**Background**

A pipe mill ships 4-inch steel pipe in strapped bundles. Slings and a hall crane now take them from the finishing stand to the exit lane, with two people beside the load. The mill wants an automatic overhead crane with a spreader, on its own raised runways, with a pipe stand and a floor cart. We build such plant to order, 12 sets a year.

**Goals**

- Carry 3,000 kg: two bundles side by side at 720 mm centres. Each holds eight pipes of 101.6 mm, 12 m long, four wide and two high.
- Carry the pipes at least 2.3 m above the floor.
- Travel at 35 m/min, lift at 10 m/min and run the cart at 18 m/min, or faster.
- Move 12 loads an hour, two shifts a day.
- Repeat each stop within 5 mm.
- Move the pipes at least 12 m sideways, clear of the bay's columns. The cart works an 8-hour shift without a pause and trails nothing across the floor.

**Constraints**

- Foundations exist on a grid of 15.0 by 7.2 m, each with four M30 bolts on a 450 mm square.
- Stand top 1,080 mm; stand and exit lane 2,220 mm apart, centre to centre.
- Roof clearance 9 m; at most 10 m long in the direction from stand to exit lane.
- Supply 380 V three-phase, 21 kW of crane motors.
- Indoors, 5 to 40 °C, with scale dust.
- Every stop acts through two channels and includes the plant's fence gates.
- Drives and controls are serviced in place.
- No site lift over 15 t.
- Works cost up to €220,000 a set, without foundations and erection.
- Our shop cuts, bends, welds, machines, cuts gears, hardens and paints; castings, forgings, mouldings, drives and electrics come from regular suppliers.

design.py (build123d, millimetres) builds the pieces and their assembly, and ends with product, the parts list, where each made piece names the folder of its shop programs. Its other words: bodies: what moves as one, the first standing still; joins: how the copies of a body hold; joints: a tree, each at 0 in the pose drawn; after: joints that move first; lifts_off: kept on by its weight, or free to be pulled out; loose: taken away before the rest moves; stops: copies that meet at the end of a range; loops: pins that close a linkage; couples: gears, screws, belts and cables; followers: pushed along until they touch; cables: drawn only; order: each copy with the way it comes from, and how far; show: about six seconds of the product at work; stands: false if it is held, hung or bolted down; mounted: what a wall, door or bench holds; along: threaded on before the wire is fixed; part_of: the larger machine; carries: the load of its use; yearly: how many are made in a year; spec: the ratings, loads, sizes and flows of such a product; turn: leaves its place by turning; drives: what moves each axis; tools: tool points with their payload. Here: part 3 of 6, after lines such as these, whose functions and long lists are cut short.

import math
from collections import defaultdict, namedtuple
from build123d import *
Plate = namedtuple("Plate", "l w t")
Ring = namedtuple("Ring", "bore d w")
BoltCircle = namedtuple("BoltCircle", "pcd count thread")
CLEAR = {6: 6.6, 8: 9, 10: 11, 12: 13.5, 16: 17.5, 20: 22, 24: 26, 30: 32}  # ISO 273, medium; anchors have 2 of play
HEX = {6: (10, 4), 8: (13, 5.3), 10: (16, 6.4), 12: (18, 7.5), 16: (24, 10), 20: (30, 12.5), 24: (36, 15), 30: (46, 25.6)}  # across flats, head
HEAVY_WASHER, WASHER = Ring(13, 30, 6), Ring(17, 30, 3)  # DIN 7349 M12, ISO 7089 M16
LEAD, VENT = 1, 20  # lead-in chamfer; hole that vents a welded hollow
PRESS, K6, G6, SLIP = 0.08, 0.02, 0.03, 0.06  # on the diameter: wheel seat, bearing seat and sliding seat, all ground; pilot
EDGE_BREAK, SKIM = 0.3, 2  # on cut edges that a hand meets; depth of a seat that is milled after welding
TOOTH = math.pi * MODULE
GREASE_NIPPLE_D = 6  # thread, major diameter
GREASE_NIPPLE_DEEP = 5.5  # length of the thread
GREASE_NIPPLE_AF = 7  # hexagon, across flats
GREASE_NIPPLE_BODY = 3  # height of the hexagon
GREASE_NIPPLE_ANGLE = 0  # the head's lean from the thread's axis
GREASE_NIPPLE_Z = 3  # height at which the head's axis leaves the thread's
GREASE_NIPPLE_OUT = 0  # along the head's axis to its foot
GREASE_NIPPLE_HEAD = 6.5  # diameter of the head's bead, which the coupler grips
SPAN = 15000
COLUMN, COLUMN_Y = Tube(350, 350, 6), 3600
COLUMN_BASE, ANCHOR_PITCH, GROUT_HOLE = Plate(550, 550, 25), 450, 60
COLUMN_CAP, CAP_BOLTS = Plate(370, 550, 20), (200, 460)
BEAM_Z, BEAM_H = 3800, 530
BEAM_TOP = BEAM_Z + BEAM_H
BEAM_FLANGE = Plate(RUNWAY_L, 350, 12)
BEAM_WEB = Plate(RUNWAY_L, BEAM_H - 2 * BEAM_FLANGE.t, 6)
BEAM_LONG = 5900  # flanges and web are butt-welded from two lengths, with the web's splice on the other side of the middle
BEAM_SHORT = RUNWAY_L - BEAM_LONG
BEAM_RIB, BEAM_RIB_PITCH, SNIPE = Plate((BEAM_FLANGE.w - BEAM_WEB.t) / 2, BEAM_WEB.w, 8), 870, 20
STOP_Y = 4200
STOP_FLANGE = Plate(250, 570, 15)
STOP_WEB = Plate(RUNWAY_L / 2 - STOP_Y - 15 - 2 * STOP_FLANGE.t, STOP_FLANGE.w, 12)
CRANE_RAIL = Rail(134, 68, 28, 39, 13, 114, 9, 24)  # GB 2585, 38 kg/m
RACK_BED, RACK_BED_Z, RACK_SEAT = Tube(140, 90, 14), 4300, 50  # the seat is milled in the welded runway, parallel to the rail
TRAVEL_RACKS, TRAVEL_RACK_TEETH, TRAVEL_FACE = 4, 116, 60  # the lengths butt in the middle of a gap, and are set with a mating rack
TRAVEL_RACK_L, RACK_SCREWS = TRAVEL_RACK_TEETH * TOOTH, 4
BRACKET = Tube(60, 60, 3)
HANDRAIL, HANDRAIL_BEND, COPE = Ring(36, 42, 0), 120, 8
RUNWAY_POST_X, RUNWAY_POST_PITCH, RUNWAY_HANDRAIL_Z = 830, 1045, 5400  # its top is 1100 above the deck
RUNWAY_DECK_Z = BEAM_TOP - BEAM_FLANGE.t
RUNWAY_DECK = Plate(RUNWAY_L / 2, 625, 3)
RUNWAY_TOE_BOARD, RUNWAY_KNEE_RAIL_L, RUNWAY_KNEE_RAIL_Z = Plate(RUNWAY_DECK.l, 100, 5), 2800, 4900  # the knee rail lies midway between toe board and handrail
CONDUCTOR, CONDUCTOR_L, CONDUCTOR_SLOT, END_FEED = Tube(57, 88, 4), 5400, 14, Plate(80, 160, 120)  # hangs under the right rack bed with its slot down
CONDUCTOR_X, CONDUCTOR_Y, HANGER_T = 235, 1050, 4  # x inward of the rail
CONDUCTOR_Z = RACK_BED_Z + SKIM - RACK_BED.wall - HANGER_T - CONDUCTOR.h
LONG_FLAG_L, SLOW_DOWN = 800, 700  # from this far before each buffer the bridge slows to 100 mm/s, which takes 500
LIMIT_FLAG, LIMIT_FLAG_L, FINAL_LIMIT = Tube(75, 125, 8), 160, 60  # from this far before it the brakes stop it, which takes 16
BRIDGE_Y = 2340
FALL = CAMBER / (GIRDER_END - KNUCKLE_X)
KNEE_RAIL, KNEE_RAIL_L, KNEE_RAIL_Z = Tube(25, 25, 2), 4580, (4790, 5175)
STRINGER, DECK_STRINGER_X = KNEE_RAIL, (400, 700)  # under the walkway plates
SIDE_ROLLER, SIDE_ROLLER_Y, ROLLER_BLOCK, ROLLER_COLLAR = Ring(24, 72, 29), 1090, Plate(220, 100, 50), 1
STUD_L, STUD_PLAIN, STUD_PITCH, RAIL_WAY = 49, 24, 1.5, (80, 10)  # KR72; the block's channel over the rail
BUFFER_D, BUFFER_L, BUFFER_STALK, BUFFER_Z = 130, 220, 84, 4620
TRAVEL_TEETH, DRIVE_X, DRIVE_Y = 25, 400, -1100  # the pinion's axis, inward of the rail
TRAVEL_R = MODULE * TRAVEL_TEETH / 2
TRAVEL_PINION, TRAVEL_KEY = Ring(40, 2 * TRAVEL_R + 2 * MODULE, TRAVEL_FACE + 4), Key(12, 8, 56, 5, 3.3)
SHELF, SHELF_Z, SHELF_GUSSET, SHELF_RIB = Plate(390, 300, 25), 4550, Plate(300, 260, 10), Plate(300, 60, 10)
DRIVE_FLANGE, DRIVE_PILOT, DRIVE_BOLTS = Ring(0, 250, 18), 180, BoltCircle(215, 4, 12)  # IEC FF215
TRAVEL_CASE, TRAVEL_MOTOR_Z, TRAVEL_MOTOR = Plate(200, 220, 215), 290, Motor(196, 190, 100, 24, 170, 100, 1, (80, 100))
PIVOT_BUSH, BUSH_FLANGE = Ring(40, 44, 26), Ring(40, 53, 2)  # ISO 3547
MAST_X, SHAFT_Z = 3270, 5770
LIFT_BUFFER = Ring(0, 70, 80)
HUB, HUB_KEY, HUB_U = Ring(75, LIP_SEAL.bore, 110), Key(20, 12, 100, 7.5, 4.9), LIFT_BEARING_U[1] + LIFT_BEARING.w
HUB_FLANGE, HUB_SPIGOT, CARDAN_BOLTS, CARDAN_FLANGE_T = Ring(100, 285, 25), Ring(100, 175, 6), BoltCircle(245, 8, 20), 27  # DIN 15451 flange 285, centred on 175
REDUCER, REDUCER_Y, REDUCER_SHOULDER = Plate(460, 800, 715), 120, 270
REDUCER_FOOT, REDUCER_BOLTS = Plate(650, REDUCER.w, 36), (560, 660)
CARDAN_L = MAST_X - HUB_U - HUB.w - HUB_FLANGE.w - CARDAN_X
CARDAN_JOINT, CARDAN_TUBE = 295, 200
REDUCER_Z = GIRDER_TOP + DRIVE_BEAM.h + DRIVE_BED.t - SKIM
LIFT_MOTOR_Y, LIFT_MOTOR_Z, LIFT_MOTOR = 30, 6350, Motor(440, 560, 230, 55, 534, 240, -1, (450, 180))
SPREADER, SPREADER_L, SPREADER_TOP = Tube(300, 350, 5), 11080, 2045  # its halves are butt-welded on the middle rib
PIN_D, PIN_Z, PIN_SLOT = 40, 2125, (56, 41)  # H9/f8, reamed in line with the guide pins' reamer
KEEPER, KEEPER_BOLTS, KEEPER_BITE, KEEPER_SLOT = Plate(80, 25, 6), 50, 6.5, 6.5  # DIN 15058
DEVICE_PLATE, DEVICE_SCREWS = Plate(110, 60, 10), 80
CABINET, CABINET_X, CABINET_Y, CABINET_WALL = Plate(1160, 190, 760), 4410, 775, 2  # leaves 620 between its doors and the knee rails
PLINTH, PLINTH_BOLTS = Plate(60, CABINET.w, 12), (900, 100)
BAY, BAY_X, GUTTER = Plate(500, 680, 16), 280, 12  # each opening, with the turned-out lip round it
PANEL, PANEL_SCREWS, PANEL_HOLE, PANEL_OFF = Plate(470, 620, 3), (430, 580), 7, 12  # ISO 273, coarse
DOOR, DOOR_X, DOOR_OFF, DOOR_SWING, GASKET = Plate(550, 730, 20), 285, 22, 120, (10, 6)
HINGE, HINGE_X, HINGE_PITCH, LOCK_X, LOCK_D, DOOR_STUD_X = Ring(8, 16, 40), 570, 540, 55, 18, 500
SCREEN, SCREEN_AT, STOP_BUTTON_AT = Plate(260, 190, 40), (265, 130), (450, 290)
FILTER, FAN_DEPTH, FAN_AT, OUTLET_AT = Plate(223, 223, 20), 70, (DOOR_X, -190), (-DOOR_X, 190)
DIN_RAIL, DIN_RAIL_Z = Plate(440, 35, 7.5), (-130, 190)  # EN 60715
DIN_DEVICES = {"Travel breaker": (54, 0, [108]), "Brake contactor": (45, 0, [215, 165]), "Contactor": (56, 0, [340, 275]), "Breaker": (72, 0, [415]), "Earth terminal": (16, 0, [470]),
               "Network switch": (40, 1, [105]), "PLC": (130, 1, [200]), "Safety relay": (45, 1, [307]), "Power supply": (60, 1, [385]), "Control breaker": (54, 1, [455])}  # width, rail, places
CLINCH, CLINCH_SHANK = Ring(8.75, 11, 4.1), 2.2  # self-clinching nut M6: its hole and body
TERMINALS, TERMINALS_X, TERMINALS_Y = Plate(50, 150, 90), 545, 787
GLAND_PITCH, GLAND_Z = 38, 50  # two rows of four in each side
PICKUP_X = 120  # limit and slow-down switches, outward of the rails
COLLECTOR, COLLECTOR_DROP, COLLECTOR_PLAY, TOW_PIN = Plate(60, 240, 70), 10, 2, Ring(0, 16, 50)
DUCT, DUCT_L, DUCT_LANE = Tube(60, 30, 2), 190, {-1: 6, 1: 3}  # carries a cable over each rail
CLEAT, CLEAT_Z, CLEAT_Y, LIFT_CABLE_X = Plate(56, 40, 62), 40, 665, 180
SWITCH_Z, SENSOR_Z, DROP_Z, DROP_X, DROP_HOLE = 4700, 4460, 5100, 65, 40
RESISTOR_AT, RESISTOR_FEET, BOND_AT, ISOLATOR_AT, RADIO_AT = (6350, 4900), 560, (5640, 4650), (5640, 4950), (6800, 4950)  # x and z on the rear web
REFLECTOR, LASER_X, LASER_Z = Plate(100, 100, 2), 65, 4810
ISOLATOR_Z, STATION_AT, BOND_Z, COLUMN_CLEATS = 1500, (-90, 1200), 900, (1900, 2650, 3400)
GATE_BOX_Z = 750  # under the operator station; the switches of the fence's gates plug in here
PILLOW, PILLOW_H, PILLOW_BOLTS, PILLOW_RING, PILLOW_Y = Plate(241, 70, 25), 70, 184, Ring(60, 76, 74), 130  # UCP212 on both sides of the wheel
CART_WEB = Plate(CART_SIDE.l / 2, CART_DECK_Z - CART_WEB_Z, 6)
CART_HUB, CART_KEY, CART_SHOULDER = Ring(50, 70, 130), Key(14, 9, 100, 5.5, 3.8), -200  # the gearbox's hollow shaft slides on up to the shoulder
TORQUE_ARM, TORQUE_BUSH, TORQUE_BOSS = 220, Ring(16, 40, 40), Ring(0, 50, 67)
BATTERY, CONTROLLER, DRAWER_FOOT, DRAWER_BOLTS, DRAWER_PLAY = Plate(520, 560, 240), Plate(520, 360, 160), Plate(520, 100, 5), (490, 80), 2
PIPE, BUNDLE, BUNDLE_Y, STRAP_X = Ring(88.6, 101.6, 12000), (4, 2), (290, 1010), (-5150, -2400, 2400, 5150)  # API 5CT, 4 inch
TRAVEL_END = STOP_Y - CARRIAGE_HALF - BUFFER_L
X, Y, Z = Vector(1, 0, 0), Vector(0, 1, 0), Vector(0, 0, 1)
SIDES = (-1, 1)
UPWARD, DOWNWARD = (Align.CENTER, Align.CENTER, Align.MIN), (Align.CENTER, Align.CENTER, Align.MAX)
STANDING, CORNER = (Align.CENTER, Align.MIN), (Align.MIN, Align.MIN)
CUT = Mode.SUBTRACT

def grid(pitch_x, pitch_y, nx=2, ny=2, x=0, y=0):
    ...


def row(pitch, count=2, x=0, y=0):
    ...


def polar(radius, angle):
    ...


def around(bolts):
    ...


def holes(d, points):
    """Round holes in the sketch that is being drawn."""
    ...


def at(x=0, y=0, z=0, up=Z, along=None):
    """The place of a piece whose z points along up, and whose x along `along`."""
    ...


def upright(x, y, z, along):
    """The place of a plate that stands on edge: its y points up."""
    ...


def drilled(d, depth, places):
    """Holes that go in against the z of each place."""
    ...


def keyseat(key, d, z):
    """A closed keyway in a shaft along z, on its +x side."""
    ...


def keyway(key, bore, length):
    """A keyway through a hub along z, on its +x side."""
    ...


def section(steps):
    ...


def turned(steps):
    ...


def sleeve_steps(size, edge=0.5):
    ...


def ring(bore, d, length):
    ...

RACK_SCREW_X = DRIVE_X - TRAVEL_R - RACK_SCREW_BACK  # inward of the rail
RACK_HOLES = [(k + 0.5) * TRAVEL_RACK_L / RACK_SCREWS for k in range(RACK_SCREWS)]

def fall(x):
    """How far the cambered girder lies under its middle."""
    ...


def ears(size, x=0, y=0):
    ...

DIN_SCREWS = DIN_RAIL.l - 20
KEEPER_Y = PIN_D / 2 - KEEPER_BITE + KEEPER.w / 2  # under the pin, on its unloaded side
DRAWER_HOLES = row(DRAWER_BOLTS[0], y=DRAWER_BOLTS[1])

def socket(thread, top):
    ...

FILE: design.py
def make_grease_nipple_nipple():
    lean = math.radians(GREASE_NIPPLE_ANGLE)
    along = (math.sin(lean), 0, math.cos(lean))
    with BuildPart() as nipple:
        Cylinder(GREASE_NIPPLE_D / 2, GREASE_NIPPLE_DEEP, align=(Align.CENTER, Align.CENTER, Align.MAX))
        chamfer(nipple.edges().group_by(Axis.Z)[0], 0.6)
        with BuildSketch():
            RegularPolygon(GREASE_NIPPLE_AF / 2, 6, major_radius=False, rotation=30)  # a flat faces +x
        extrude(amount=GREASE_NIPPLE_BODY)
        with BuildSketch(Plane(origin=(0, 0, GREASE_NIPPLE_Z), x_dir=(along[2], 0, -along[0]), z_dir=(0, -1, 0))):  # half the head
            f = GREASE_NIPPLE_OUT
            Polygon((0, 0), (3, 0), (3, f), (2.45, f + 1.4), (2.45, f + 2.8), (GREASE_NIPPLE_HEAD / 2, f + 3.8), (GREASE_NIPPLE_HEAD / 2, f + 4.9), (1.6, f + 7.5), (0, f + 7.5), align=None)
        revolve(axis=Axis((0, 0, GREASE_NIPPLE_Z), along))
        with Locations(Plane(origin=(0, 0, GREASE_NIPPLE_Z), x_dir=(along[2], 0, -along[0]), z_dir=along).offset(GREASE_NIPPLE_OUT + 7.5)):
            Cylinder(1, 1, mode=Mode.SUBTRACT)
            with Locations((0, 0, -0.9)):
                Sphere(0.9)  # the ball that closes it
        with Locations((0, 0, -GREASE_NIPPLE_DEEP)):
            Cylinder(1.25, GREASE_NIPPLE_DEEP + GREASE_NIPPLE_Z, align=(Align.CENTER, Align.CENTER, Align.MIN), mode=Mode.SUBTRACT)
    return nipple.part


def make_pivot_bush():
    b, flange = PIVOT_BUSH, BUSH_FLANGE
    return turned([(b.bore, flange.w - b.w), (b.d, flange.w - b.w, 0.5), (b.d, 0), (flange.d, 0), (flange.d, flange.w), (b.bore, flange.w, 0.5)])


def make_rail_clip():
    edge, lap = CRANE_RAIL.foot / 2, 16
    rise = lap * (CRANE_RAIL.root - CRANE_RAIL.edge) / (edge - CRANE_RAIL.web / 2)
    with BuildPart() as clip:
        with BuildSketch(Plane.XZ):
            Polygon((edge, 0), (edge + 50, 0), (edge + 50, 16), (edge + 42, 26), (edge - lap, 26), (edge - lap, CRANE_RAIL.edge + rise), (edge, CRANE_RAIL.edge), align=None)
        extrude(amount=40, both=True)
        with BuildSketch(Plane((edge + 20, 0, 26))):
            RegularPolygon(HEX[16][0] / 2, 6, major_radius=False)
        extrude(amount=HEX[16][1])
    return clip.part


def make_buffer():
    with BuildPart() as buffer:
        revolve(section([(0, -20), (20, -20), (20, 0), (BUFFER_STALK, 0), (BUFFER_STALK, BUFFER_L - BUFFER_D), (BUFFER_D, BUFFER_L - BUFFER_D), (BUFFER_D, BUFFER_L), (0, BUFFER_L)]), Axis.Z)
        fillet(buffer.edges().filter_by(GeomType.CIRCLE).group_by(Axis.Z)[-1], 25)
    return buffer.part


def make_lift_buffer():
    return turned([(0, -20), (12, -20), (12, 0), (LIFT_BUFFER.d, 0), (LIFT_BUFFER.d, LIFT_BUFFER.w, 6), (0, LIFT_BUFFER.w)])


def make_roller_stud():
    low, race = -ROLLER_COLLAR - SIDE_ROLLER.w, SIDE_ROLLER.bore + 8
    return turned([(0, low - 3), (race + 12, low - 3), (race + 12, low), (race, low), (race, -ROLLER_COLLAR), (race + 12, -ROLLER_COLLAR), (race + 12, 0),
                   (SIDE_ROLLER.bore, 0), (SIDE_ROLLER.bore, STUD_L, LEAD), (0, STUD_L)])


def make_side_roller():
    low, high, race = 0.05 - ROLLER_COLLAR - SIDE_ROLLER.w, -0.05 - ROLLER_COLLAR, SIDE_ROLLER.bore + 8.05
    return turned([(race, low), (SIDE_ROLLER.d, low, LEAD), (SIDE_ROLLER.d, high, LEAD), (race, high)])


def terminal_box(motor):
    """Its middle, and its depth, width and height."""
    return (0.54 * motor.d, 0, motor.box[0]), (0.24 * motor.d, 0.46 * motor.d, motor.box[1])


def make_stator(motor):
    """Finned frame with windings, end shields and terminal box; it stands on its flange."""
    with BuildPart() as stator:
        Cylinder(0.44 * motor.d, motor.length, align=UPWARD)
        Cylinder(0.48 * motor.d, 0.05 * motor.length, align=UPWARD)
        with BuildSketch(Plane.XY.offset(0.1 * motor.length)):
            with PolarLocations(0.45 * motor.d, 24):
                Rectangle(0.1 * motor.d, 0.025 * motor.d)
        extrude(amount=0.9 * motor.length)
        middle, (depth, width, height) = terminal_box(motor)
        with Locations(middle):
            Box(depth, width, height)
        lid = Plane(at(middle[0] + depth / 2, 0, middle[2], X))
        with BuildSketch(lid):
            RectangleRounded(width + 8, height + 8, 8)
        extrude(amount=-depth / 6)
        with BuildSketch(lid):
            with GridLocations(0.8 * width, 0.8 * height, 2, 2):
                RegularPolygon(width / 25, 6)  # the lid's screws
        extrude(amount=4)
        with Locations((0, 0, motor.length / 2)):
            Cylinder(motor.core / 2 + 0.5, 0.7 * motor.length + 0.2, mode=CUT)
        Hole(motor.shaft / 2 + 0.025)
    return stator.part


MOTOR_GLAND = Ring(0, 40, 30)


def make_lift_stator():
    (out, _, high), (_, _, tall) = terminal_box(LIFT_MOTOR)
    with BuildPart() as stator:
        add(make_stator(LIFT_MOTOR))
        with BuildSketch(Plane(at(out + MOTOR_GLAND.d / 2, 0, high - tall / 2, -Z))):
            RegularPolygon(MOTOR_GLAND.d / 2, 6)
        extrude(amount=MOTOR_GLAND.w)
    return stator.part


def make_rotor(motor):
    low, high, top = 0.15 * motor.length, 0.85 * motor.length, motor.length + 0.7 * motor.cowl
    return turned([(0, -motor.reach), (motor.shaft, -motor.reach), (motor.shaft, low), (motor.core, low), (motor.core, high), (motor.shaft, high), (motor.shaft, top), (0, top)])


def make_brake(motor):
    z, h, d = motor.length, motor.cowl / 20, 0.7 * motor.d
    return turned([(motor.shaft + 1, z), (d, z), (d, z + h), (0.8 * d, z + h), (0.8 * d, z + 3 * h), (d, z + 3 * h), (d, z + 10 * h, 3), (motor.shaft + 1, z + 10 * h)])


def make_encoder(motor):
    z, top = motor.length + motor.cowl / 2, motor.length + 0.8 * motor.cowl
    return turned([(motor.shaft + 0.2, z), (2.4 * motor.shaft, z), (2.4 * motor.shaft, top, 2), (motor.shaft + 0.2, top)])


def encoder_lead(motor):
    return motor.lead * 1.2 * motor.shaft, 0, motor.length + 0.65 * motor.cowl


def make_gland(motor):
    """Grips the encoder's cable in the cowl."""
    with BuildPart() as gland:
        mouth = Plane(at(motor.lead * motor.d / 2, 0, encoder_lead(motor)[2], X * motor.lead))
        with BuildSketch(mouth):
            RegularPolygon(10, 6, major_radius=False)
        extrude(amount=8)
        with Locations(mouth.location):
            Cylinder(8, 12)
            Hole(4.2)
    return gland.part


def make_cowl(motor):
    z, top = motor.length, motor.length + motor.cowl
    with BuildPart() as cowl:
        revolve(section([(0, top - 2), (motor.d - 4, top - 2, 10), (motor.d - 4, z), (motor.d, z), (motor.d, top, 11), (0, top)]), Axis.Z)
        with BuildSketch(Plane.XY.offset(top)):
            with PolarLocations(0.28 * motor.d, 12):
                Rectangle(0.24 * motor.d, 8)
        extrude(amount=-2, mode=CUT)
        drilled(16, 10, [at(motor.lead * motor.d / 2, 0, encoder_lead(motor)[2], X * motor.lead)])
    return cowl.part


TRAVEL_SHOULDER = RACK_BED_Z + TRAVEL_PINION.w - SHELF_Z
TRAVEL_MESH = TRAVEL_MOTOR_Z - TRAVEL_MOTOR.reach + 30

def make_travel_gearbox():
    with BuildPart() as case:
        revolve(section([(0, TRAVEL_SHOULDER + 20), (100, TRAVEL_SHOULDER + 20, 4), (120, -SHELF.t), (120, -5), (DRIVE_PILOT - SLIP, -5, LEAD), (DRIVE_PILOT - SLIP, 0),
                         (DRIVE_FLANGE.d, 0), (DRIVE_FLANGE.d, DRIVE_FLANGE.w), (150, DRIVE_FLANGE.w), (150, TRAVEL_MOTOR_Z), (0, TRAVEL_MOTOR_Z)]), Axis.Z)
        with BuildPart() as gear_case:
            with Locations((0, 0, 45)):
                Box(*TRAVEL_CASE, align=UPWARD)
            fillet(gear_case.edges().filter_by(Axis.Z), 35)
            chamfer(gear_case.edges().group_by(Axis.Z)[-1], 15)
        revolve(section([(0, TRAVEL_SHOULDER), (55.05, TRAVEL_SHOULDER), (55.05, 79.9), (162, 79.9), (162, TRAVEL_MESH + 0.1), (TRAVEL_MOTOR.shaft + 1, TRAVEL_MESH + 0.1),
                         (TRAVEL_MOTOR.shaft + 1, TRAVEL_MOTOR_Z), (0, TRAVEL_MOTOR_Z)]), Axis.Z, mode=CUT)
        drilled(DRIVE_BOLTS.thread, DRIVE_FLANGE.w, [at(x, y, DRIVE_FLANGE.w) for x, y in around(DRIVE_BOLTS)])
    return case.part


TRAVEL_SHAFT_END = TRAVEL_SHOULDER - TRAVEL_PINION.w + 2


def make_travel_output():
    with BuildPart() as shaft:
        revolve(section([(0, TRAVEL_SHAFT_END), (TRAVEL_PINION.bore + K6, TRAVEL_SHAFT_END, LEAD), (TRAVEL_PINION.bore + K6, TRAVEL_SHOULDER), (55, TRAVEL_SHOULDER),
                         (55, 80), (160, 80), (160, TRAVEL_MESH), (TRAVEL_MOTOR.shaft + 1, TRAVEL_MESH), (TRAVEL_MOTOR.shaft + 1, TRAVEL_MESH - 31), (0, TRAVEL_MESH - 31)]), Axis.Z)
        keyseat(TRAVEL_KEY, TRAVEL_PINION.bore, TRAVEL_SHOULDER - TRAVEL_PINION.w / 2)
        drilled(12, 28, [at(z=TRAVEL_SHAFT_END, up=-Z)])
    return shaft.part


OUTPUT_D = 90


def make_lift_reducer():
    """Its origin is the middle of the output shaft, which lies along x."""
    foot, top, neck = REDUCER_Z - SHAFT_Z, REDUCER_Z - SHAFT_Z + REDUCER.t, LIFT_MOTOR_Z - SHAFT_Z
    with BuildPart() as case:
        with Locations((0, REDUCER_Y, foot)):
            Box(*REDUCER, align=UPWARD)
        chamfer(case.edges().group_by(Axis.Z)[-1].filter_by(Axis.X), 70)
        fillet(case.edges().filter_by_position(Axis.Z, foot + 1, top), 18)
        with Locations((0, REDUCER_Y, foot)):
            Box(*REDUCER_FOOT, align=UPWARD)
        with Locations((0, LIFT_MOTOR_Y, top)):
            Cone(190, 140, 70, align=UPWARD)  # motor adapter
            Cylinder(140, neck - top, align=UPWARD)
        with Locations((0, LIFT_MOTOR_Y, neck)):
            Cylinder(0.48 * LIFT_MOTOR.d, 20, align=DOWNWARD)
        Cylinder(140, REDUCER.l + 70, rotation=(0, 90, 0))  # output bearing covers
        with Locations((0, REDUCER_Y + 150, 270)):
            Cylinder(75, REDUCER.l + 40, rotation=(0, 90, 0))  # bevel shaft covers
        with Locations((0, REDUCER_Y - REDUCER.w / 2, 200)):
            Box(280, 20, 240)  # inspection cover
        heads = [at(x, REDUCER_Y - REDUCER.w / 2 - 10, z, -Y) for x, z in grid(120, 200, 3, 2, y=200)]
        for s in SIDES:
            heads += [at(s * (REDUCER.l / 2 + 35), y, z, X * s) for y, z in around(BoltCircle(235, 8, 12))]
            heads += [at(s * (REDUCER.l / 2 + 20), REDUCER_Y + 150 + y, 270 + z, X * s) for y, z in around(BoltCircle(115, 4, 12))]
        with BuildSketch(*[Plane(head) for head in heads]):
            RegularPolygon(HEX[12][0] / 2, 6, major_radius=False)  # the covers' bolts
        extrude(amount=HEX[12][1])
        with BuildSketch(*[Plane.XZ.offset(-y) for bolt, _ in row(REDUCER_BOLTS[1], x=REDUCER_Y) for y, _ in row(84, x=bolt)]):
            with Locations((0, foot + REDUCER_FOOT.t)):
                Trapezoid(REDUCER_FOOT.l - 60, 130, 62, align=STANDING)  # ribs beside each foot bolt
        extrude(amount=8, both=True)
        with Locations(*[at(s * 90, REDUCER_Y + s * (100 - REDUCER.w / 2), top + 18, Y) for s in SIDES]):
            Torus(24, 8)  # lifting eyes
        Cylinder(OUTPUT_D / 2 + 0.025, 2 * REDUCER.l, rotation=(0, 90, 0), mode=CUT)
        with Locations((110, 0, 0)):
            Cylinder(202, 100.2, rotation=(0, 90, 0), mode=CUT)  # room of the last wheel
        drilled(LIFT_MOTOR.shaft + 1, neck, [at(0, LIFT_MOTOR_Y, neck)])
        drilled(CLEAR[24], REDUCER_FOOT.t, [at(x, y, foot + REDUCER_FOOT.t) for x, y in grid(*REDUCER_BOLTS, y=REDUCER_Y)])
    return case.part


OUTPUT_END = REDUCER_SHOULDER + HUB.w - 2


def make_lift_output():
    half = [(OUTPUT_D, REDUCER_SHOULDER), (HUB.bore + K6, REDUCER_SHOULDER), (HUB.bore + K6, OUTPUT_END, LEAD), (0, OUTPUT_END)]
    with BuildPart() as shaft:
        revolve(section([(s[0], -s[1], *s[2:]) for s in half[::-1]] + half), Axis.Z)
        with Locations((0, 0, 110)):
            Cylinder(200, 100)
        for s in SIDES:
            keyseat(HUB_KEY, HUB.bore, s * (REDUCER_SHOULDER + HUB.w / 2 - 1))
            drilled(16, 36, [at(z=s * OUTPUT_END, up=Z * s)])
    return shaft.part


def make_cardan_shaft():
    """Flange yoke, cross, sliding spline, tube, cross and flange yoke; the two inner yokes are in phase."""
    swing, neck, fork = HUB_FLANGE.d - 10, 190, 90
    end = [(0, HUB_SPIGOT.w + 1), (HUB_SPIGOT.d, HUB_SPIGOT.w + 1), (HUB_SPIGOT.d, 0, 0.5), (HUB_FLANGE.d, 0, LEAD), (HUB_FLANGE.d, CARDAN_FLANGE_T), (neck, CARDAN_FLANGE_T),
           (neck, 100), (swing, 150), (swing, CARDAN_JOINT - fork), (0, CARDAN_JOINT - fork)]
    near, far = CARDAN_JOINT + fork, CARDAN_L - CARDAN_JOINT - fork
    with BuildPart() as shaft:
        for z, outward in ((CARDAN_JOINT, -1), (CARDAN_L - CARDAN_JOINT, 1)):
            for across, way in ((X, outward), (Y, -outward)):
                for s in SIDES:
                    with BuildSketch(Plane(across * s * 85 + Z * z, Z * way, across * s)):
                        Circle(75)
                        Rectangle(fork, 150, align=(Align.MIN, Align.CENTER))
                    extrude(amount=60)
                with Locations(at(z=z, up=across)):
                    Cylinder(45, 180)
        Cylinder(swing / 2, CARDAN_L, align=UPWARD, mode=Mode.INTERSECT)
        drilled(100, 20, [at(*(way * swing / 2 + Z * z), way) for way in (X, Y, -X, -Y) for z in (CARDAN_JOINT, CARDAN_L - CARDAN_JOINT)])  # the crosses' sunk bearing caps
        revolve(section(end), Axis.Z)
        revolve(section([(s[0], CARDAN_L - s[1], *s[2:]) for s in end[::-1]]), Axis.Z)
        revolve(section([(0, near), (swing, near), (swing, near + 50), (225, near + 100), (225, near + 260, 10), (170, near + 260), (170, near + 400),
                         (CARDAN_TUBE, near + 460), (CARDAN_TUBE, far - 120), (swing, far - 50), (swing, far), (0, far)]), Axis.Z)
        drilled(CLEAR[20], CARDAN_FLANGE_T, [at(x, y, z) for x, y in around(CARDAN_BOLTS) for z in (CARDAN_FLANGE_T, CARDAN_L)])
    return shaft.part


def make_load_pin():
    half = SPREADER.w / 2
    with BuildPart() as pin:
        revolve(section([(0, -half - 3), (PIN_D - SLIP, -half - 3, 2), (PIN_D - SLIP, half + 22, 2), (0, half + 22)]), Axis.Z)
        with Locations((KEEPER_Y, 0, half)):
            Box(KEEPER.w, KEEPER.l, KEEPER_SLOT, align=UPWARD, mode=CUT)
        drilled(8, 8, [at(0, s * PIN_D / 2, z, Y * s) for s in SIDES for z in (0, PIN_D)])  # sunk sockets, plugged once the pin is in
    return pin.part


DEVICE_FOOT, SOCKET_Z = 4, 32
SENSOR, LIMIT_SWITCH, JUNCTION_BOX, ISOLATOR, STOP_STATION, RESISTOR = Plate(56, 50, 45), Plate(56, 50, 50), Plate(60, 150, 60), Plate(62, 220, 110), Plate(62, 68, 55), Plate(490, 260, 200)
EARTH_BLOCK, STATION, SOCKET_PITCH = Plate(50, 30, 40), Plate(62, 300, 55), 30


def device(size):
    """A housing with two screw feet."""
    with BuildPart() as housing:
        Box(*size, align=UPWARD)
        chamfer(housing.edges().group_by(Axis.Z)[-1], 3)
        Box(DEVICE_SCREWS + 20, 40, DEVICE_FOOT, align=UPWARD)
        drilled(CLEAR[6], DEVICE_FOOT, [at(x, y, DEVICE_FOOT) for x, y in row(DEVICE_SCREWS)])
    return housing.part


def make_laser_sensor():
    with BuildPart() as sensor:
        add(device(SENSOR))
        drilled(28, 3, [at(0, -SENSOR.w / 2, SENSOR.t / 2, -Y)])  # lens
    return sensor.part


def make_junction_box():
    mouths = [at(way.X * JUNCTION_BOX.l / 2, way.Y * JUNCTION_BOX.w / 2, SOCKET_Z, way) for way in (X, Y, -X)]
    mouths += [at(x, y, SOCKET_Z, -Y) for x, y in row(SOCKET_PITCH, y=-JUNCTION_BOX.w / 2)]
    with BuildPart() as box:
        add(device(JUNCTION_BOX))
        drilled(12, 8, mouths)  # IEC 61076-2-101 sockets
        with Locations(*[mouth * Pos(6, 0) for mouth in mouths]):
            Box(3, 2, 8, align=DOWNWARD, mode=CUT)  # their keys
    return box.part


def make_braking_resistor():
    with BuildPart() as guard:
        Box(RESISTOR.w, RESISTOR.l, RESISTOR.t, align=UPWARD)
        with Locations(*[(x, y, 20) for x, y in grid(0, 28, 1, 16)]):
            Box(RESISTOR.w, 8, RESISTOR.t - 40, align=UPWARD, mode=CUT)  # air rises through it
        Box(DEVICE_SCREWS + 20, RESISTOR_FEET + 30, DEVICE_FOOT, align=UPWARD)
        drilled(CLEAR[6], DEVICE_FOOT, [at(x, y, DEVICE_FOOT) for x, y in grid(DEVICE_SCREWS, RESISTOR_FEET)])
    return guard.part


def make_cable_cleat():
    with BuildPart() as cleat:
        Box(*CLEAT, align=UPWARD)
        chamfer(cleat.edges().group_by(Axis.Z)[-1].filter_by(Axis.Y), 8)
        drilled(23, CLEAT.w, [at(0, CLEAT.w / 2, CLEAT_Z, Y)])
    return cleat.part


def make_clinch_nut():
    return turned([(6, -CLINCH.w), (CLINCH.d, -CLINCH.w), (CLINCH.d, 0), (CLINCH.bore, 0), (CLINCH.bore, CLINCH_SHANK), (6, CLINCH_SHANK)])


def make_isolator(size=ISOLATOR):
    with BuildPart() as isolator:
        add(device(size))
        with Locations((0, 0, size.t)):
            Cylinder(26, 8, align=UPWARD)
            Box(12, 50, 28, align=UPWARD)
    return isolator.part


def make_stop_station(size=STOP_STATION):
    with BuildPart() as station:
        add(device(size))
        with Locations((0, (size.w - STOP_STATION.w) / 2, size.t)):
            add(turned([(0, 0), (28, 0), (28, 16), (40, 16), (40, 30, 4), (0, 30)]))
    return station.part


def make_operator_station():
    with BuildPart() as station:
        add(make_stop_station(STATION))
        with Locations(*[(x, y, STATION.t) for x, y in grid(0, 45, 1, 5, y=-30)]):
            Cylinder(14, 10, align=UPWARD)  # start, reset, and a jog switch for each axis
    return station.part


def make_safety_radio():
    with BuildPart() as radio:
        add(device(STOP_STATION))
        with Locations(at(0, STOP_STATION.w / 2, SOCKET_Z, Y)):
            Cylinder(5, 60, align=UPWARD)  # aerial
    return radio.part


def make_stop_button():
    return turned([(0, -50), (22.2, -50), (22.2, 0), (30, 0), (30, 16), (40, 16), (40, 30, 4), (0, 30)])


def make_conductor_rail():
    c = CONDUCTOR
    with BuildPart() as conductor:
        Box(c.w, CONDUCTOR_L, c.h, align=UPWARD)
        with BuildSketch(Plane.XZ):
            Rectangle(CONDUCTOR_SLOT, c.wall, align=STANDING)
            with Locations((0, c.wall)):
                Rectangle(c.w - 2 * c.wall, c.h - 2 * c.wall, align=STANDING)
        extrude(amount=CONDUCTOR_L / 2 - c.wall, both=True, mode=CUT)
        with Locations((0, (CONDUCTOR_L + END_FEED.w) / 2, c.h)):
            Box(*END_FEED, align=DOWNWARD)
    return conductor.part


def make_conductor_hanger():
    with BuildPart() as hanger:
        with BuildSketch(Plane.XZ):
            with Locations((0, CONDUCTOR.h / 2)):
                Rectangle(CONDUCTOR.w + 2 * HANGER_T, CONDUCTOR.h + 2 * HANGER_T)
                Rectangle(CONDUCTOR.w, CONDUCTOR.h, mode=CUT)
            Rectangle(CONDUCTOR.w - 16, 2 * HANGER_T, mode=CUT)
        extrude(amount=20, both=True)
    return hanger.part


def make_collector():
    """The trolley runs inside the rail; its neck comes down through the slot to the terminal box and the towing pin."""
    c = CONDUCTOR
    with BuildPart() as collector:
        with Locations((0, 0, c.wall)):
            Box(c.w - 2 * c.wall - 2 * COLLECTOR_PLAY, COLLECTOR.w, c.h - 2 * c.wall - COLLECTOR_PLAY, align=UPWARD)
        Box(CONDUCTOR_SLOT - 2 * COLLECTOR_PLAY - 1, COLLECTOR.w - 80, 2 * COLLECTOR_DROP)
        with Locations((0, 0, -COLLECTOR_DROP)):
            Box(*COLLECTOR, align=DOWNWARD)
            Cylinder(TOW_PIN.d / 2, COLLECTOR.t + TOW_PIN.w, align=DOWNWARD)
    return collector.part


GLANDS = grid(GLAND_PITCH, GLAND_PITCH, 4, 2, TERMINALS_Y, GLAND_Z)
PANEL_STUDS = [(x, CABINET_WALL + PANEL_OFF - CABINET.w / 2, z) for s in SIDES for x, z in grid(*PANEL_SCREWS, x=s * BAY_X, y=CABINET.t / 2)]
HINGE_LEAF, HINGE_GAP = 12, 0.5


def make_cabinet():
    """Stands on z = 0, with two bays toward +y and glands in each side; air passes only the filters in its doors."""
    front, middle = CABINET.w / 2, CABINET.t / 2
    glands = [at(s * (CABINET.l / 2 + 20), y - CABINET_Y, z, X * s) for s in SIDES for y, z in GLANDS]
    studs = [at(*stud, Y) for stud in PANEL_STUDS]
    with BuildPart() as cabinet:
        with Locations((0, 0, middle)):
            Box(*CABINET)
            Box(*[size - 2 * CABINET_WALL for size in CABINET], mode=CUT)
        with Locations(*[at(s * BAY_X, front, middle, Y) for s in SIDES]):
            Box(BAY.l + 2 * CABINET_WALL, BAY.w + 2 * CABINET_WALL, BAY.t, align=UPWARD)
            with Locations((0, 0, BAY.t)):
                Box(BAY.l + 2 * GUTTER, BAY.w + 2 * GUTTER, CABINET_WALL, align=DOWNWARD)
            Box(BAY.l, BAY.w, 2 * BAY.t, mode=CUT)
        with Locations(*[(x, front + DOOR_OFF, z) for x, z in grid(2 * HINGE_X, HINGE_PITCH, y=middle)]):
            Cylinder(HINGE.d / 2, 2 * HINGE.w)
            Box(HINGE_LEAF, DOOR_OFF, 2 * HINGE.w, align=(Align.CENTER, Align.MAX, Align.CENTER))
            Box(HINGE.d + 2 * HINGE_GAP, HINGE.d + 2 * HINGE_GAP, HINGE.w + 0.1, mode=CUT)
            Cylinder(HINGE.bore / 2, 2 * HINGE.w, mode=CUT)
        with Locations(*studs):
            Box(16, 16, PANEL_OFF, align=DOWNWARD)
        drilled(6, PANEL_OFF, studs)
        with Locations(*glands):
            Cylinder(14.5, 20, align=DOWNWARD)
        drilled(24, 20 + CABINET_WALL, glands)
        drilled(CLEAR[10], CABINET_WALL, [at(x, y, CABINET_WALL) for x, y in grid(*PLINTH_BOLTS)])
    return cabinet.part


def door(s, windows, buttons=()):
    """About the middle of its outer face, which looks along +z, with the hinges toward +x; the right door is turned upside down."""
    def local(x, z):
        return s * x - DOOR_X, -s * z

    heel = math.degrees(math.atan2(HINGE.d / 2 + HINGE_GAP, HINGE_LEAF / 2)) - DOOR_SWING
    with BuildPart() as leaf:
        Box(*DOOR, align=DOWNWARD)
        with Locations((0, 0, -CABINET_WALL)):
            Box(DOOR.l - 2 * CABINET_WALL, DOOR.w - 2 * CABINET_WALL, DOOR.t, align=DOWNWARD, mode=CUT)
        with Locations(*grid(0, HINGE_PITCH, 1, 2, HINGE_X - DOOR_X)):
            Cylinder(HINGE.d / 2, HINGE.w, rotation=(90, 0, 0))
            Box(HINGE_X - DOOR_X - DOOR.l / 2, HINGE.w, 6, align=(Align.MAX, Align.CENTER, Align.MAX))
            Box(13, HINGE.w, 4, rotation=(0, heel, 0), align=(Align.MIN, Align.CENTER, Align.MIN))  # the heel that ends its swing
            Cylinder(HINGE.bore / 2 + 0.05, HINGE.w, rotation=(90, 0, 0), mode=CUT)
        with Locations((DOOR_STUD_X - DOOR_X, 0)):
            Cylinder(5, 14, align=DOWNWARD)  # earth stud
        for size, place in windows:
            with Locations(local(*place)):
                Box(size.l + 0.1, size.w + 0.1, DOOR.t, mode=CUT)
        drilled(LOCK_D + 0.1, CABINET_WALL, [at(LOCK_X - DOOR_X)])
        for place in buttons:
            drilled(22.3, CABINET_WALL, [at(*local(*place))])  # IEC 60947-5-1, D22
    return leaf.part


def make_inverter_door():
    return door(-1, [(FILTER, OUTLET_AT)])


def make_control_door():
    return door(1, [(FILTER, FAN_AT), (SCREEN, SCREEN_AT)], [STOP_BUTTON_AT])


def make_door_gasket():
    """The bay's lip presses a third into it."""
    width, depth = GASKET
    with BuildPart() as gasket:
        Box(BAY.l + GUTTER + width, BAY.w + GUTTER + width, depth, align=DOWNWARD)
        Box(BAY.l + GUTTER - width, BAY.w + GUTTER - width, depth, align=DOWNWARD, mode=CUT)
    return gasket.part


def make_door_lock():
    """Its cam points along +x, behind the cabinet's middle post; the ramps along its edges draw the door on to its gasket."""
    grip = DOOR_OFF + CABINET_WALL
    with BuildPart() as lock:
        revolve(section([(0, -grip), (LOCK_D, -grip), (LOCK_D, -7), (26, -7), (26, -CABINET_WALL - 0.1), (LOCK_D, -CABINET_WALL - 0.1), (LOCK_D, 0), (28, 0), (28, 5, 1), (0, 5)]), Axis.Z)
        Box(8, 8, 14, align=UPWARD)  # square for the key
        with BuildSketch(Plane.YZ.offset(-10)):
            half = [(3, -grip), (LOCK_D / 2 + 1, -grip - 2.5), (LOCK_D / 2 + 1, -grip - 4)]
            Polygon(*[(-y, z) for y, z in half], *half[::-1], align=None)
        extrude(amount=50)
        with Locations((0, 0, -grip)):
            Cylinder(LOCK_D / 2, 4, align=DOWNWARD)
    return lock.part


def make_hinge_pin():
    return turned([(0, -HINGE.w), (HINGE.bore, -HINGE.w, LEAD), (HINGE.bore, HINGE.w), (HINGE_LEAF, HINGE.w), (HINGE_LEAF, HINGE.w + 3, LEAD), (0, HINGE.w + 3)])


def finned(size):
    """A case on a heat sink, with four ears."""
    with BuildPart() as case:
        Box(*size, align=UPWARD)
        Box(size.l, size.w + 40, DEVICE_FOOT, align=UPWARD)
        with Locations(*[(x, 0, 10) for x, _ in row(size.l / 7, 6)]):
            Box(size.l / 12, size.w, 45, align=UPWARD, mode=CUT)
        drilled(CLEAR[6], DEVICE_FOOT, [at(x, y, DEVICE_FOOT) for x, y in ears(size)])
    return case.part


def make_inverter(size):
    with BuildPart() as inverter:
        add(finned(size))
        with Locations((0, size.w / 4, size.t)):
            Box(56, 70, 12)  # keypad
    return inverter.part


def make_mounting_rail():
    with BuildPart() as hat:
        with BuildSketch(Plane.YZ):
            Rectangle(27, DIN_RAIL.t, align=STANDING)
            with Locations((0, DIN_RAIL.t - 1)):
                Rectangle(DIN_RAIL.w, 1, align=STANDING)
            with Locations((0, 1)):
                Rectangle(25, DIN_RAIL.t, align=STANDING, mode=CUT)
        extrude(amount=DIN_RAIL.l / 2, both=True)
        drilled(CLEAR[6], 1, [at(x, y, 1) for x, y in row(DIN_SCREWS)])
    return hat.part


MODULE_H, MODULE_D = 100, 110


def make_rail_module(name):
    width = DIN_DEVICES[name][0]
    with BuildPart() as module:
        with Locations((0, 0, 2)):
            Box(width, MODULE_H, MODULE_D - 20, align=UPWARD)
            Box(width, 45, MODULE_D, align=UPWARD)
        Box(width, DIN_RAIL.w, DIN_RAIL.t, align=UPWARD, mode=CUT)
    return module.part


def make_terminal_strip():
    with BuildPart() as strip:
        Box(*TERMINALS, align=UPWARD)
        with Locations(*[(x, y, TERMINALS.t) for x, y in grid(0, TERMINALS.w / 8, 1, 7)]):
            Box(TERMINALS.l, 2, 16, mode=CUT)
    return strip.part


def make_screen():
    with BuildPart() as screen:
        Box(*SCREEN, align=DOWNWARD)
        Box(SCREEN.l + 24, SCREEN.w + 24, 6, align=UPWARD)
    return screen.part


def make_outlet_filter():
    with BuildPart() as grille:
        Box(*FILTER, align=DOWNWARD)
        Box(FILTER.l + 30, FILTER.w + 30, 6, align=UPWARD)
        with Locations(*grid(0, 16, 1, 13)):
            Box(FILTER.l - 16, 11, 2 * FILTER.t, mode=CUT)
    return grille.part


def make_filter_fan():
    with BuildPart() as fan:
        add(make_outlet_filter())
        with BuildSketch(Plane.XY.offset(-FILTER.t)):
            Circle(FILTER.l / 2 - 2)
            Circle(FILTER.l / 2 - 6, mode=CUT)
            Circle(40)  # motor
        extrude(amount=FILTER.t - FAN_DEPTH)
    return fan.part


def make_grommet(hole=DROP_HOLE):
    return turned([(hole - 12, -10), (hole + 0.4, -10, LEAD), (hole + 0.4, 0), (hole + 10, 0), (hole + 10, 3, LEAD), (hole - 12, 3, LEAD)])


def make_duct_grommet():
    with BuildPart() as grommet:
        with BuildSketch(Plane.XY.offset(3)):
            RectangleRounded(DUCT.w - 2 * DUCT.wall + 0.4, DUCT.h - 2 * DUCT.wall + 0.4, DUCT.wall)
            holes(22.4, [(0, 0)])
        extrude(amount=-18)
    return grommet.part


def make_pillow_block():
    """The shaft lies along z; the foot faces +x."""
    with BuildPart() as housing:
        with BuildSketch():
            Circle(PILLOW_H - 2)
            Rectangle(PILLOW_H, 2 * PILLOW_H - 4, align=(Align.MIN, Align.CENTER))
        extrude(amount=22, both=True)
        with Locations((PILLOW_H - PILLOW.t / 2, 0)):
            Box(PILLOW.t, PILLOW.l, PILLOW.w)
        Hole(PILLOW_RING.d / 2 + 0.5)
        Cylinder(48.025, 20.1, mode=CUT)
        drilled(20, PILLOW.t, [at(PILLOW_H, y, 0, X) for y, _ in row(PILLOW_BOLTS)])
    return housing.part


GRUB_Z = 28


def make_grub_screw(thread, length):
    with BuildPart() as screw:
        Cylinder(thread / 2, length, align=DOWNWARD)
        socket(0.6 * thread, 0)
    return screw.part


def make_pillow_ring():
    with BuildPart() as inner:
        Cylinder(PILLOW_RING.d / 2, PILLOW_RING.w)
        Cylinder(48, 20)
        Hole(PILLOW_RING.bore / 2)
        drilled(10, 10, [at(-PILLOW_RING.d / 2, 0, GRUB_Z, -X)])
    return inner.part


CART_CASE_W, CART_MOTOR, CART_MOTOR_AT, CART_ENCODER = 120, Ring(0, 140, 400), (50, 190), Ring(0, 60, 30)
BUSH_Z = -PILLOW_Y - CART_WEB.t / 2 - TORQUE_BOSS.w - TORQUE_BUSH.w  # along the axle


def make_cart_gearmotor():
    """The hollow shaft lies along z; the torque arm points along +x."""
    with BuildPart() as case:
        with BuildSketch() as outline:
            Polygon((-90, -90), (140, -90), (140, 280), (-30, 280), (-90, 80), align=None)
            fillet(outline.vertices(), 40)
        extrude(amount=CART_CASE_W / 2, both=True)
        with BuildSketch(Plane.XY.offset(CART_CASE_W / 2)):
            SlotCenterPoint((TORQUE_ARM / 2, 0), (TORQUE_ARM, 0), TORQUE_BUSH.d + 30)
        extrude(amount=10 - TORQUE_BUSH.w)
        with Locations(CART_MOTOR_AT):
            Cylinder(CART_MOTOR.d / 2, CART_MOTOR.w, align=DOWNWARD)
            Cylinder(CART_ENCODER.d / 2, CART_MOTOR.w + CART_ENCODER.w, align=DOWNWARD)
        Hole(CART_HUB.d / 2 + 0.025)
        Cylinder(71, 50.2, mode=CUT)
        drilled(TORQUE_BUSH.d, TORQUE_BUSH.w, [at(TORQUE_ARM, 0, CART_CASE_W / 2)])
    return case.part


def make_cart_output():
    with BuildPart() as output:
        with Locations((0, 0, -CART_HUB.w / 2)):
            add(turned(sleeve_steps(CART_HUB, LEAD)))
        with Locations((0, 0, -25)):
            add(ring(CART_HUB.d, 140, 50))
        keyway(CART_KEY, CART_HUB.bore, CART_HUB.w)
    return output.part


def drawer(size):
    """A case that stands on z = 0, with a handle and a screw foot on its face at y = 0."""
    with BuildPart() as case:
        Box(*size, align=(Align.CENTER, Align.MAX, Align.MIN))
        Box(*DRAWER_FOOT, align=(Align.CENTER, Align.MIN, Align.MIN))
        with BuildSketch(Plane.XY.offset(size.t / 2)):
            RectangleRounded(160, 100, 20)
            RectangleRounded(130, 70, 5, mode=CUT)
        extrude(amount=8, both=True)
        drilled(CLEAR[8], DRAWER_FOOT.t, [at(x, y, DRAWER_FOOT.t) for x, y in DRAWER_HOLES])
    return case.part


def make_pipe_bundle():
    pitch = PIPE.d - 0.2
    with BuildPart() as bundle:
        with BuildSketch(Plane.YZ):
            with Locations(*grid(pitch, pitch, *BUNDLE, y=(PIPE.d + pitch) / 2)):
                Circle(PIPE.d / 2)
                Circle(PIPE.bore / 2, mode=CUT)
        extrude(amount=PIPE.w / 2, both=True)
    return bundle.part


def make_strap():
    width, height = [(n - 1) * (PIPE.d - 0.2) + PIPE.d for n in BUNDLE]
    with BuildPart() as strap:
        with BuildSketch(Plane.YZ):
            with Locations((0, height / 2)):
                RectangleRounded(width + 1.6, height + 1.6, PIPE.d / 2 + 0.8)
                RectangleRounded(width, height, PIPE.d / 2, mode=CUT)
        extrude(amount=16, both=True)
    return strap.part


# ---------------------------------------------------------------- Where each copy goes, what holds it, and in what order

PLACES, BODIES, JOINS, JOINTS, COUPLES, FOLLOWERS, STOPS, MOUNTED = defaultdict(list), defaultdict(list, frame=[]), [], [], [], [], [], []
ROLLING = 180 / math.pi  # degrees for one radius of travel


class Stage:
    """A subassembly: its copies, placed from its origin, and the steps that put them together."""

    def __init__(self, name, body, origin=(0, 0, 0), travel=400):
        self.name, self.body, self.origin, self.travel, self.steps = name, body, Vector(origin), travel, []

    def sub(self, name, body=None):
        return Stage(f"{self.name} {name}", body or self.body, self.origin)

    def copy(self, piece, place, body=None):
        PLACES[piece].append(Pos(self.origin) * place)
        name = f"{piece}-{len(PLACES[piece])}"
        BODIES[body or self.body].append(name)
        return name

    def step(self, names, way, travel=None):
        how = {"in_place": way} if isinstance(way, str) else {"path": [list(move) for move in way]} if isinstance(way, list) else {"from": list(way), "travel": travel or self.travel}
        self.steps.append({"put": names, **(how if self.steps else {})})

    def put(self, piece, places, way=Z, travel=None, body=None, **joins):
        """Copies of one piece that come from one way. Each further word is a join, with the copies that they are joined to."""
        names = [self.copy(piece, place, body) for place in (places if isinstance(places, list) else [places])]
        self.step(names, way, travel)
        for kind, others in joins.items():
            join(names, others, kind)
        return names

    def splice(self, lengths, place, way=Z, on=()):
        """Plates, as (piece, length), butt-welded end to end about station 0 and welded to the runs that they lie on; `place` takes each one's middle."""
        run, low = {}, -sum(length for _, length in lengths) / 2
        for piece, length in lengths:
            middle = low + length / 2
            name, = self.put(piece, place(middle), way, weld=list(run)[-1:] + lying(on, middle, length / 2))
            run[name], low = (low, low + length), low + length
        return run

    def unit(self, parts, way, travel=None):
        """A bought unit, as (piece, place, body) for each of its parts."""
        names = [self.copy(*part) for part in parts]
        self.step(names, way, travel)
        return [[name] for name in names]

    def bearing(self, name, place, way, inner_body, outer_body, shaft, bore):
        inner, outer = self.unit([(f"{name} inner ring", place, inner_body), (f"{name} outer ring", place, outer_body)], way)
        join(inner, shaft, "press")
        join(outer, bore, "press")  # outer rings that stand still are a push fit between shoulder and cover
        return inner, outer

    def device(self, piece, place):
        """An electric part on its two screws."""
        way = Plane(place).z_dir
        name = self.put(piece, place, way, 150)
        self.put("Screw M6x12", [place * Pos(x, y, DEVICE_FOOT) for x, y in row(DEVICE_SCREWS)], way, 150)
        return name

    def take(self, stage, way=Z, travel=None):
        self.steps.append({"group": stage.name, "steps": stage.steps})
        self.step(["@" + stage.name], way, travel)

    def hinge(self, name, on, point, axis, **more):
        JOINTS.append({"name": name, "type": "hinge", "on": on, "moves": name, "at": list(self.origin + Vector(point)), "axis": list(axis), **more})


def join(names, others, kind="weld"):
    JOINS.extend([other, name, kind] for name in names for other in others)


def lying(runs, station, width=1):
    """The plates of these runs that lie at a station."""
    return [name for run in runs for name, (low, high) in run.items() if low - width / 2 < station < high + width / 2]


def outward(station, axis=X):
    return axis * math.copysign(1, station)


def rolls(joint, drive, wheel, track):
    COUPLES.append({"follows": joint, "drive": drive, "between": wheel + track, "friction": True})


def side(s):
    return "left" if s < 0 else "right"


def end(e):
    return "front" if e < 0 else "rear"


def in_mesh(distance, radius):
    """Cosine and sine of the turn that points a pinion's tooth at a gap, where one gap lies this far along the rack."""
    return polar(1, math.remainder(distance, TOOTH) / radius)


def on_column(x, z, out=0):
    return at(x, COLUMN.h / 2 + out, z, Y, -X)


def column(site, s, e):
    """All welds of the crane are MAG fillet or butt welds."""
    g = Stage(f"{side(s)} {end(e)} column", "frame", (s * SPAN / 2, e * COLUMN_Y, 0))
    base = g.put("Column base", at(z=COLUMN_BASE.t / 2))
    tube = g.put("Column", at(z=COLUMN_BASE.t), weld=base)
    for out in (X, Y, -X, -Y):
        g.put("Column gusset", upright(*(out * COLUMN.w / 2 + Z * COLUMN_BASE.t), out), out, weld=base + tube)
    g.put("Column cap", at(z=BEAM_Z - COLUMN_CAP.t / 2), weld=tube)
    if s > 0 and e > 0:
        g.put("Cable cleat", [on_column(x, z) for x in (0, STATION_AT[0]) for z in COLUMN_CLEATS], Y, weld=tube)
        for piece, place in (("Earth block", (0, BOND_Z)), ("Isolator", (0, ISOLATOR_Z)), ("Operator station", STATION_AT), ("Junction box", (STATION_AT[0], GATE_BOX_Z))):
            g.put("Device plate", on_column(*place, DEVICE_PLATE.t / 2), Y, weld=tube)
            g.device(piece, on_column(*place, DEVICE_PLATE.t))
    site.take(g)
    site.put("Anchor M30", [at(x, y, COLUMN_BASE.t) for x, y in grid(ANCHOR_PITCH, ANCHOR_PITCH, x=g.origin.X, y=g.origin.Y)])
    MOUNTED.extend(base)

def runway(site, s):
    g = Stage(f"{side(s)} runway", "frame", (s * SPAN / 2, 0, 0))
    out, rib_z = X * s, BEAM_Z + BEAM_FLANGE.t
    bottom = g.splice([("Runway bottom flange", BEAM_LONG), ("Short bottom flange", BEAM_SHORT)], lambda y: at(0, y, BEAM_Z + BEAM_FLANGE.t / 2, along=outward(y, Y)))
    web = g.splice([("Short runway web", BEAM_SHORT), ("Runway web", BEAM_LONG)], lambda y: upright(0, y, BEAM_Z + BEAM_H / 2, Y), on=[bottom])
    top = g.splice([("Runway top flange", BEAM_LONG), ("Short top flange", BEAM_SHORT)], lambda y: at(0, y, BEAM_TOP - BEAM_FLANGE.t / 2, along=Y), on=[web])

    def rib(y, way):
        return g.put("Runway rib", upright(way.X * BEAM_WEB.t / 2, y, rib_z, way), way, weld=lying([web, top], y))[0]

    ribs = {y: rib(y, -out) for y, _ in row(BEAM_RIB_PITCH, 11)}
    for k in (-5, -4, 4, 5):
        rib(k * BEAM_RIB_PITCH, out)
    beds = g.splice([("Rack bed", TRAVEL_RACK_L)] * TRAVEL_RACKS, lambda y: at(-s * BEAM_FLANGE.w / 2, y + s * TRAVEL_RACK_L / 2, RACK_BED_Z + SKIM, Y * -s, -out), -out)
    for y, name in ribs.items():
        join(lying([beds], y), [name])
    stops = {}
    for e in SIDES:
        middle, z = e * (STOP_Y + STOP_FLANGE.t + STOP_WEB.l / 2), BEAM_TOP + STOP_WEB.w / 2
        stop_web = g.put("Stop web", upright(0, middle, z, Y), weld=lying([top], middle))
        stops[e] = g.put("Stop flange", [upright(0, middle + e * k * (STOP_WEB.l + STOP_FLANGE.t) / 2, z, X) for k in SIDES], travel=600, weld=lying([top], middle) + stop_web)[:1]
    stations = [k * RUNWAY_POST_PITCH for k in range(-4, 5)]
    brackets = [g.put("Runway bracket", at(s * BEAM_WEB.t / 2, y, RUNWAY_DECK_Z - BRACKET.h / 2, out), out, weld=lying([web, top], y))[0] for y in stations]
    bearers = list(zip(stations, brackets))
    for k, y in enumerate(stations[:-1]):
        stringers = g.put("Deck stringer", [at(s * x, y + BRACKET.w / 2, RUNWAY_DECK_Z - STRINGER.h / 2, Y) for x in DECK_STRINGER_X], weld=brackets[k:k + 2])
        bearers += [(y + RUNWAY_POST_PITCH / 2, name) for name in stringers]
    deck = g.splice([("Runway deck", RUNWAY_DECK.l)] * 2, lambda y: at(s * (BEAM_FLANGE.w + RUNWAY_DECK.w) / 2, y, RUNWAY_DECK_Z + RUNWAY_DECK.t / 2, along=Y))
    for y, name in bearers:
        join(lying([deck], y), [name])
    toe_x, toe_z = BEAM_FLANGE.w / 2 + RUNWAY_DECK.w - RUNWAY_TOE_BOARD.t / 2, RUNWAY_DECK_Z + RUNWAY_DECK.t + RUNWAY_TOE_BOARD.w / 2
    g.splice([("Runway toe board", RUNWAY_TOE_BOARD.l)] * 2, lambda y: upright(s * toe_x, y, toe_z, Y), on=[deck])
    posts = g.put("Runway post", [at(s * RUNWAY_POST_X, y, RUNWAY_DECK_Z, along=Y) for y in stations[1:-1]])
    for name, bracket in zip(posts, brackets[1:]):
        join([name], [bracket])
    first = g.put("Runway handrail", upright(s * RUNWAY_POST_X, stations[0], RUNWAY_DECK_Z, Y), travel=900, weld=brackets[:1] + posts[:4])
    last = g.put("Runway handrail", upright(s * RUNWAY_POST_X, stations[-1], RUNWAY_DECK_Z, -Y), travel=900, weld=brackets[-1:] + posts[3:] + first)
    uprights, knee_x = list(zip(stations, first + posts + last)), RUNWAY_POST_X - (HANDRAIL.d + KNEE_RAIL.w) / 2
    for y, _ in row(RUNWAY_KNEE_RAIL_L, 3):
        held = [name for station, name in uprights if abs(station - y) < RUNWAY_KNEE_RAIL_L / 2]
        g.put("Runway knee rail", at(s * knee_x, y - RUNWAY_KNEE_RAIL_L / 2, RUNWAY_KNEE_RAIL_Z, Y), -out, weld=held)
    piece, length, ahead = ("Limit flag", LIMIT_FLAG_L, FINAL_LIMIT) if s < 0 else ("Long flag", LONG_FLAG_L, SLOW_DOWN)
    for e in SIDES:
        y = e * (TRAVEL_END - ahead + length / 2)
        g.put(piece, upright(s * (PICKUP_X - LIMIT_FLAG.wall / 2), y + s * length / 2, BEAM_TOP, out), weld=lying([top], y))
    track = g.put("Crane rail", at(z=BEAM_TOP), travel=900)
    for y, _ in row(BEAM_RIB_PITCH, 10):
        g.put("Rail clip", [at(0, y, BEAM_TOP, along=X * n) for n in SIDES], travel=900, weld=lying([top], y), clamp=track)
    racks = {g.put("Travel rack", at(-s * (DRIVE_X - TRAVEL_R), ends[0], RACK_BED_Z + TRAVEL_FACE / 2, Z * s, Y))[0]: ends for ends in beds.values()}
    seats = [at(-s * RACK_SCREW_X, start + y, RACK_BED_Z + TRAVEL_FACE) for start, _ in beds.values() for y in RACK_HOLES]
    g.put("Rack washer", seats)
    g.put("Screw M12x80", [seat * Pos(0, 0, HEAVY_WASHER.w) for seat in seats])
    if s < 0:
        g.put("Reflector", upright(LASER_X, STOP_Y - REFLECTOR.t / 2, LASER_Z + SENSOR.t / 2, X), -Y, glue=stops[1])
    else:
        hangers = [g.put("Conductor hanger", at(-CONDUCTOR_X, y, CONDUCTOR_Z), -Z, weld=lying([beds], y))[0] for y, _ in row(1250, 5, CONDUCTOR_Y)]
        conductor, _ = g.unit([("Conductor rail", at(-CONDUCTOR_X, CONDUCTOR_Y, CONDUCTOR_Z)), ("Collector", at(-CONDUCTOR_X, BRIDGE_Y + CONDUCTOR_Y, CONDUCTOR_Z), "collector")], Y, 6200)
        join(conductor, hangers, "clamp")
    site.take(g)
    bolts = [p for e in SIDES for p in grid(*CAP_BOLTS, x=g.origin.X, y=e * COLUMN_Y)]
    site.put("Bolt M20x55", [at(x, y, BEAM_Z - COLUMN_CAP.t, -Z) for x, y in bolts], -Z, 100)
    for n in SIDES:
        site.put("Nut M20", [at(x, y, rib_z) for x, y in bolts if (x - g.origin.X) * n > 0], [Z * 60, X * n * 1000])
    return track, lying([racks], BRIDGE_Y + DRIVE_Y), stops


def cambered(x, y, z):
    """A place that lies at height z in the girder's middle, and falls and leans with it toward the ends."""
    return Pos(x, y, z - fall(x)) * Rot(0, math.copysign(math.degrees(math.atan(FALL)), x) if fall(x) else 0, 0)


def three_lengths(middle, ends, half, length):
    return [(ends, length), (middle, 2 * half), (ends, length)]
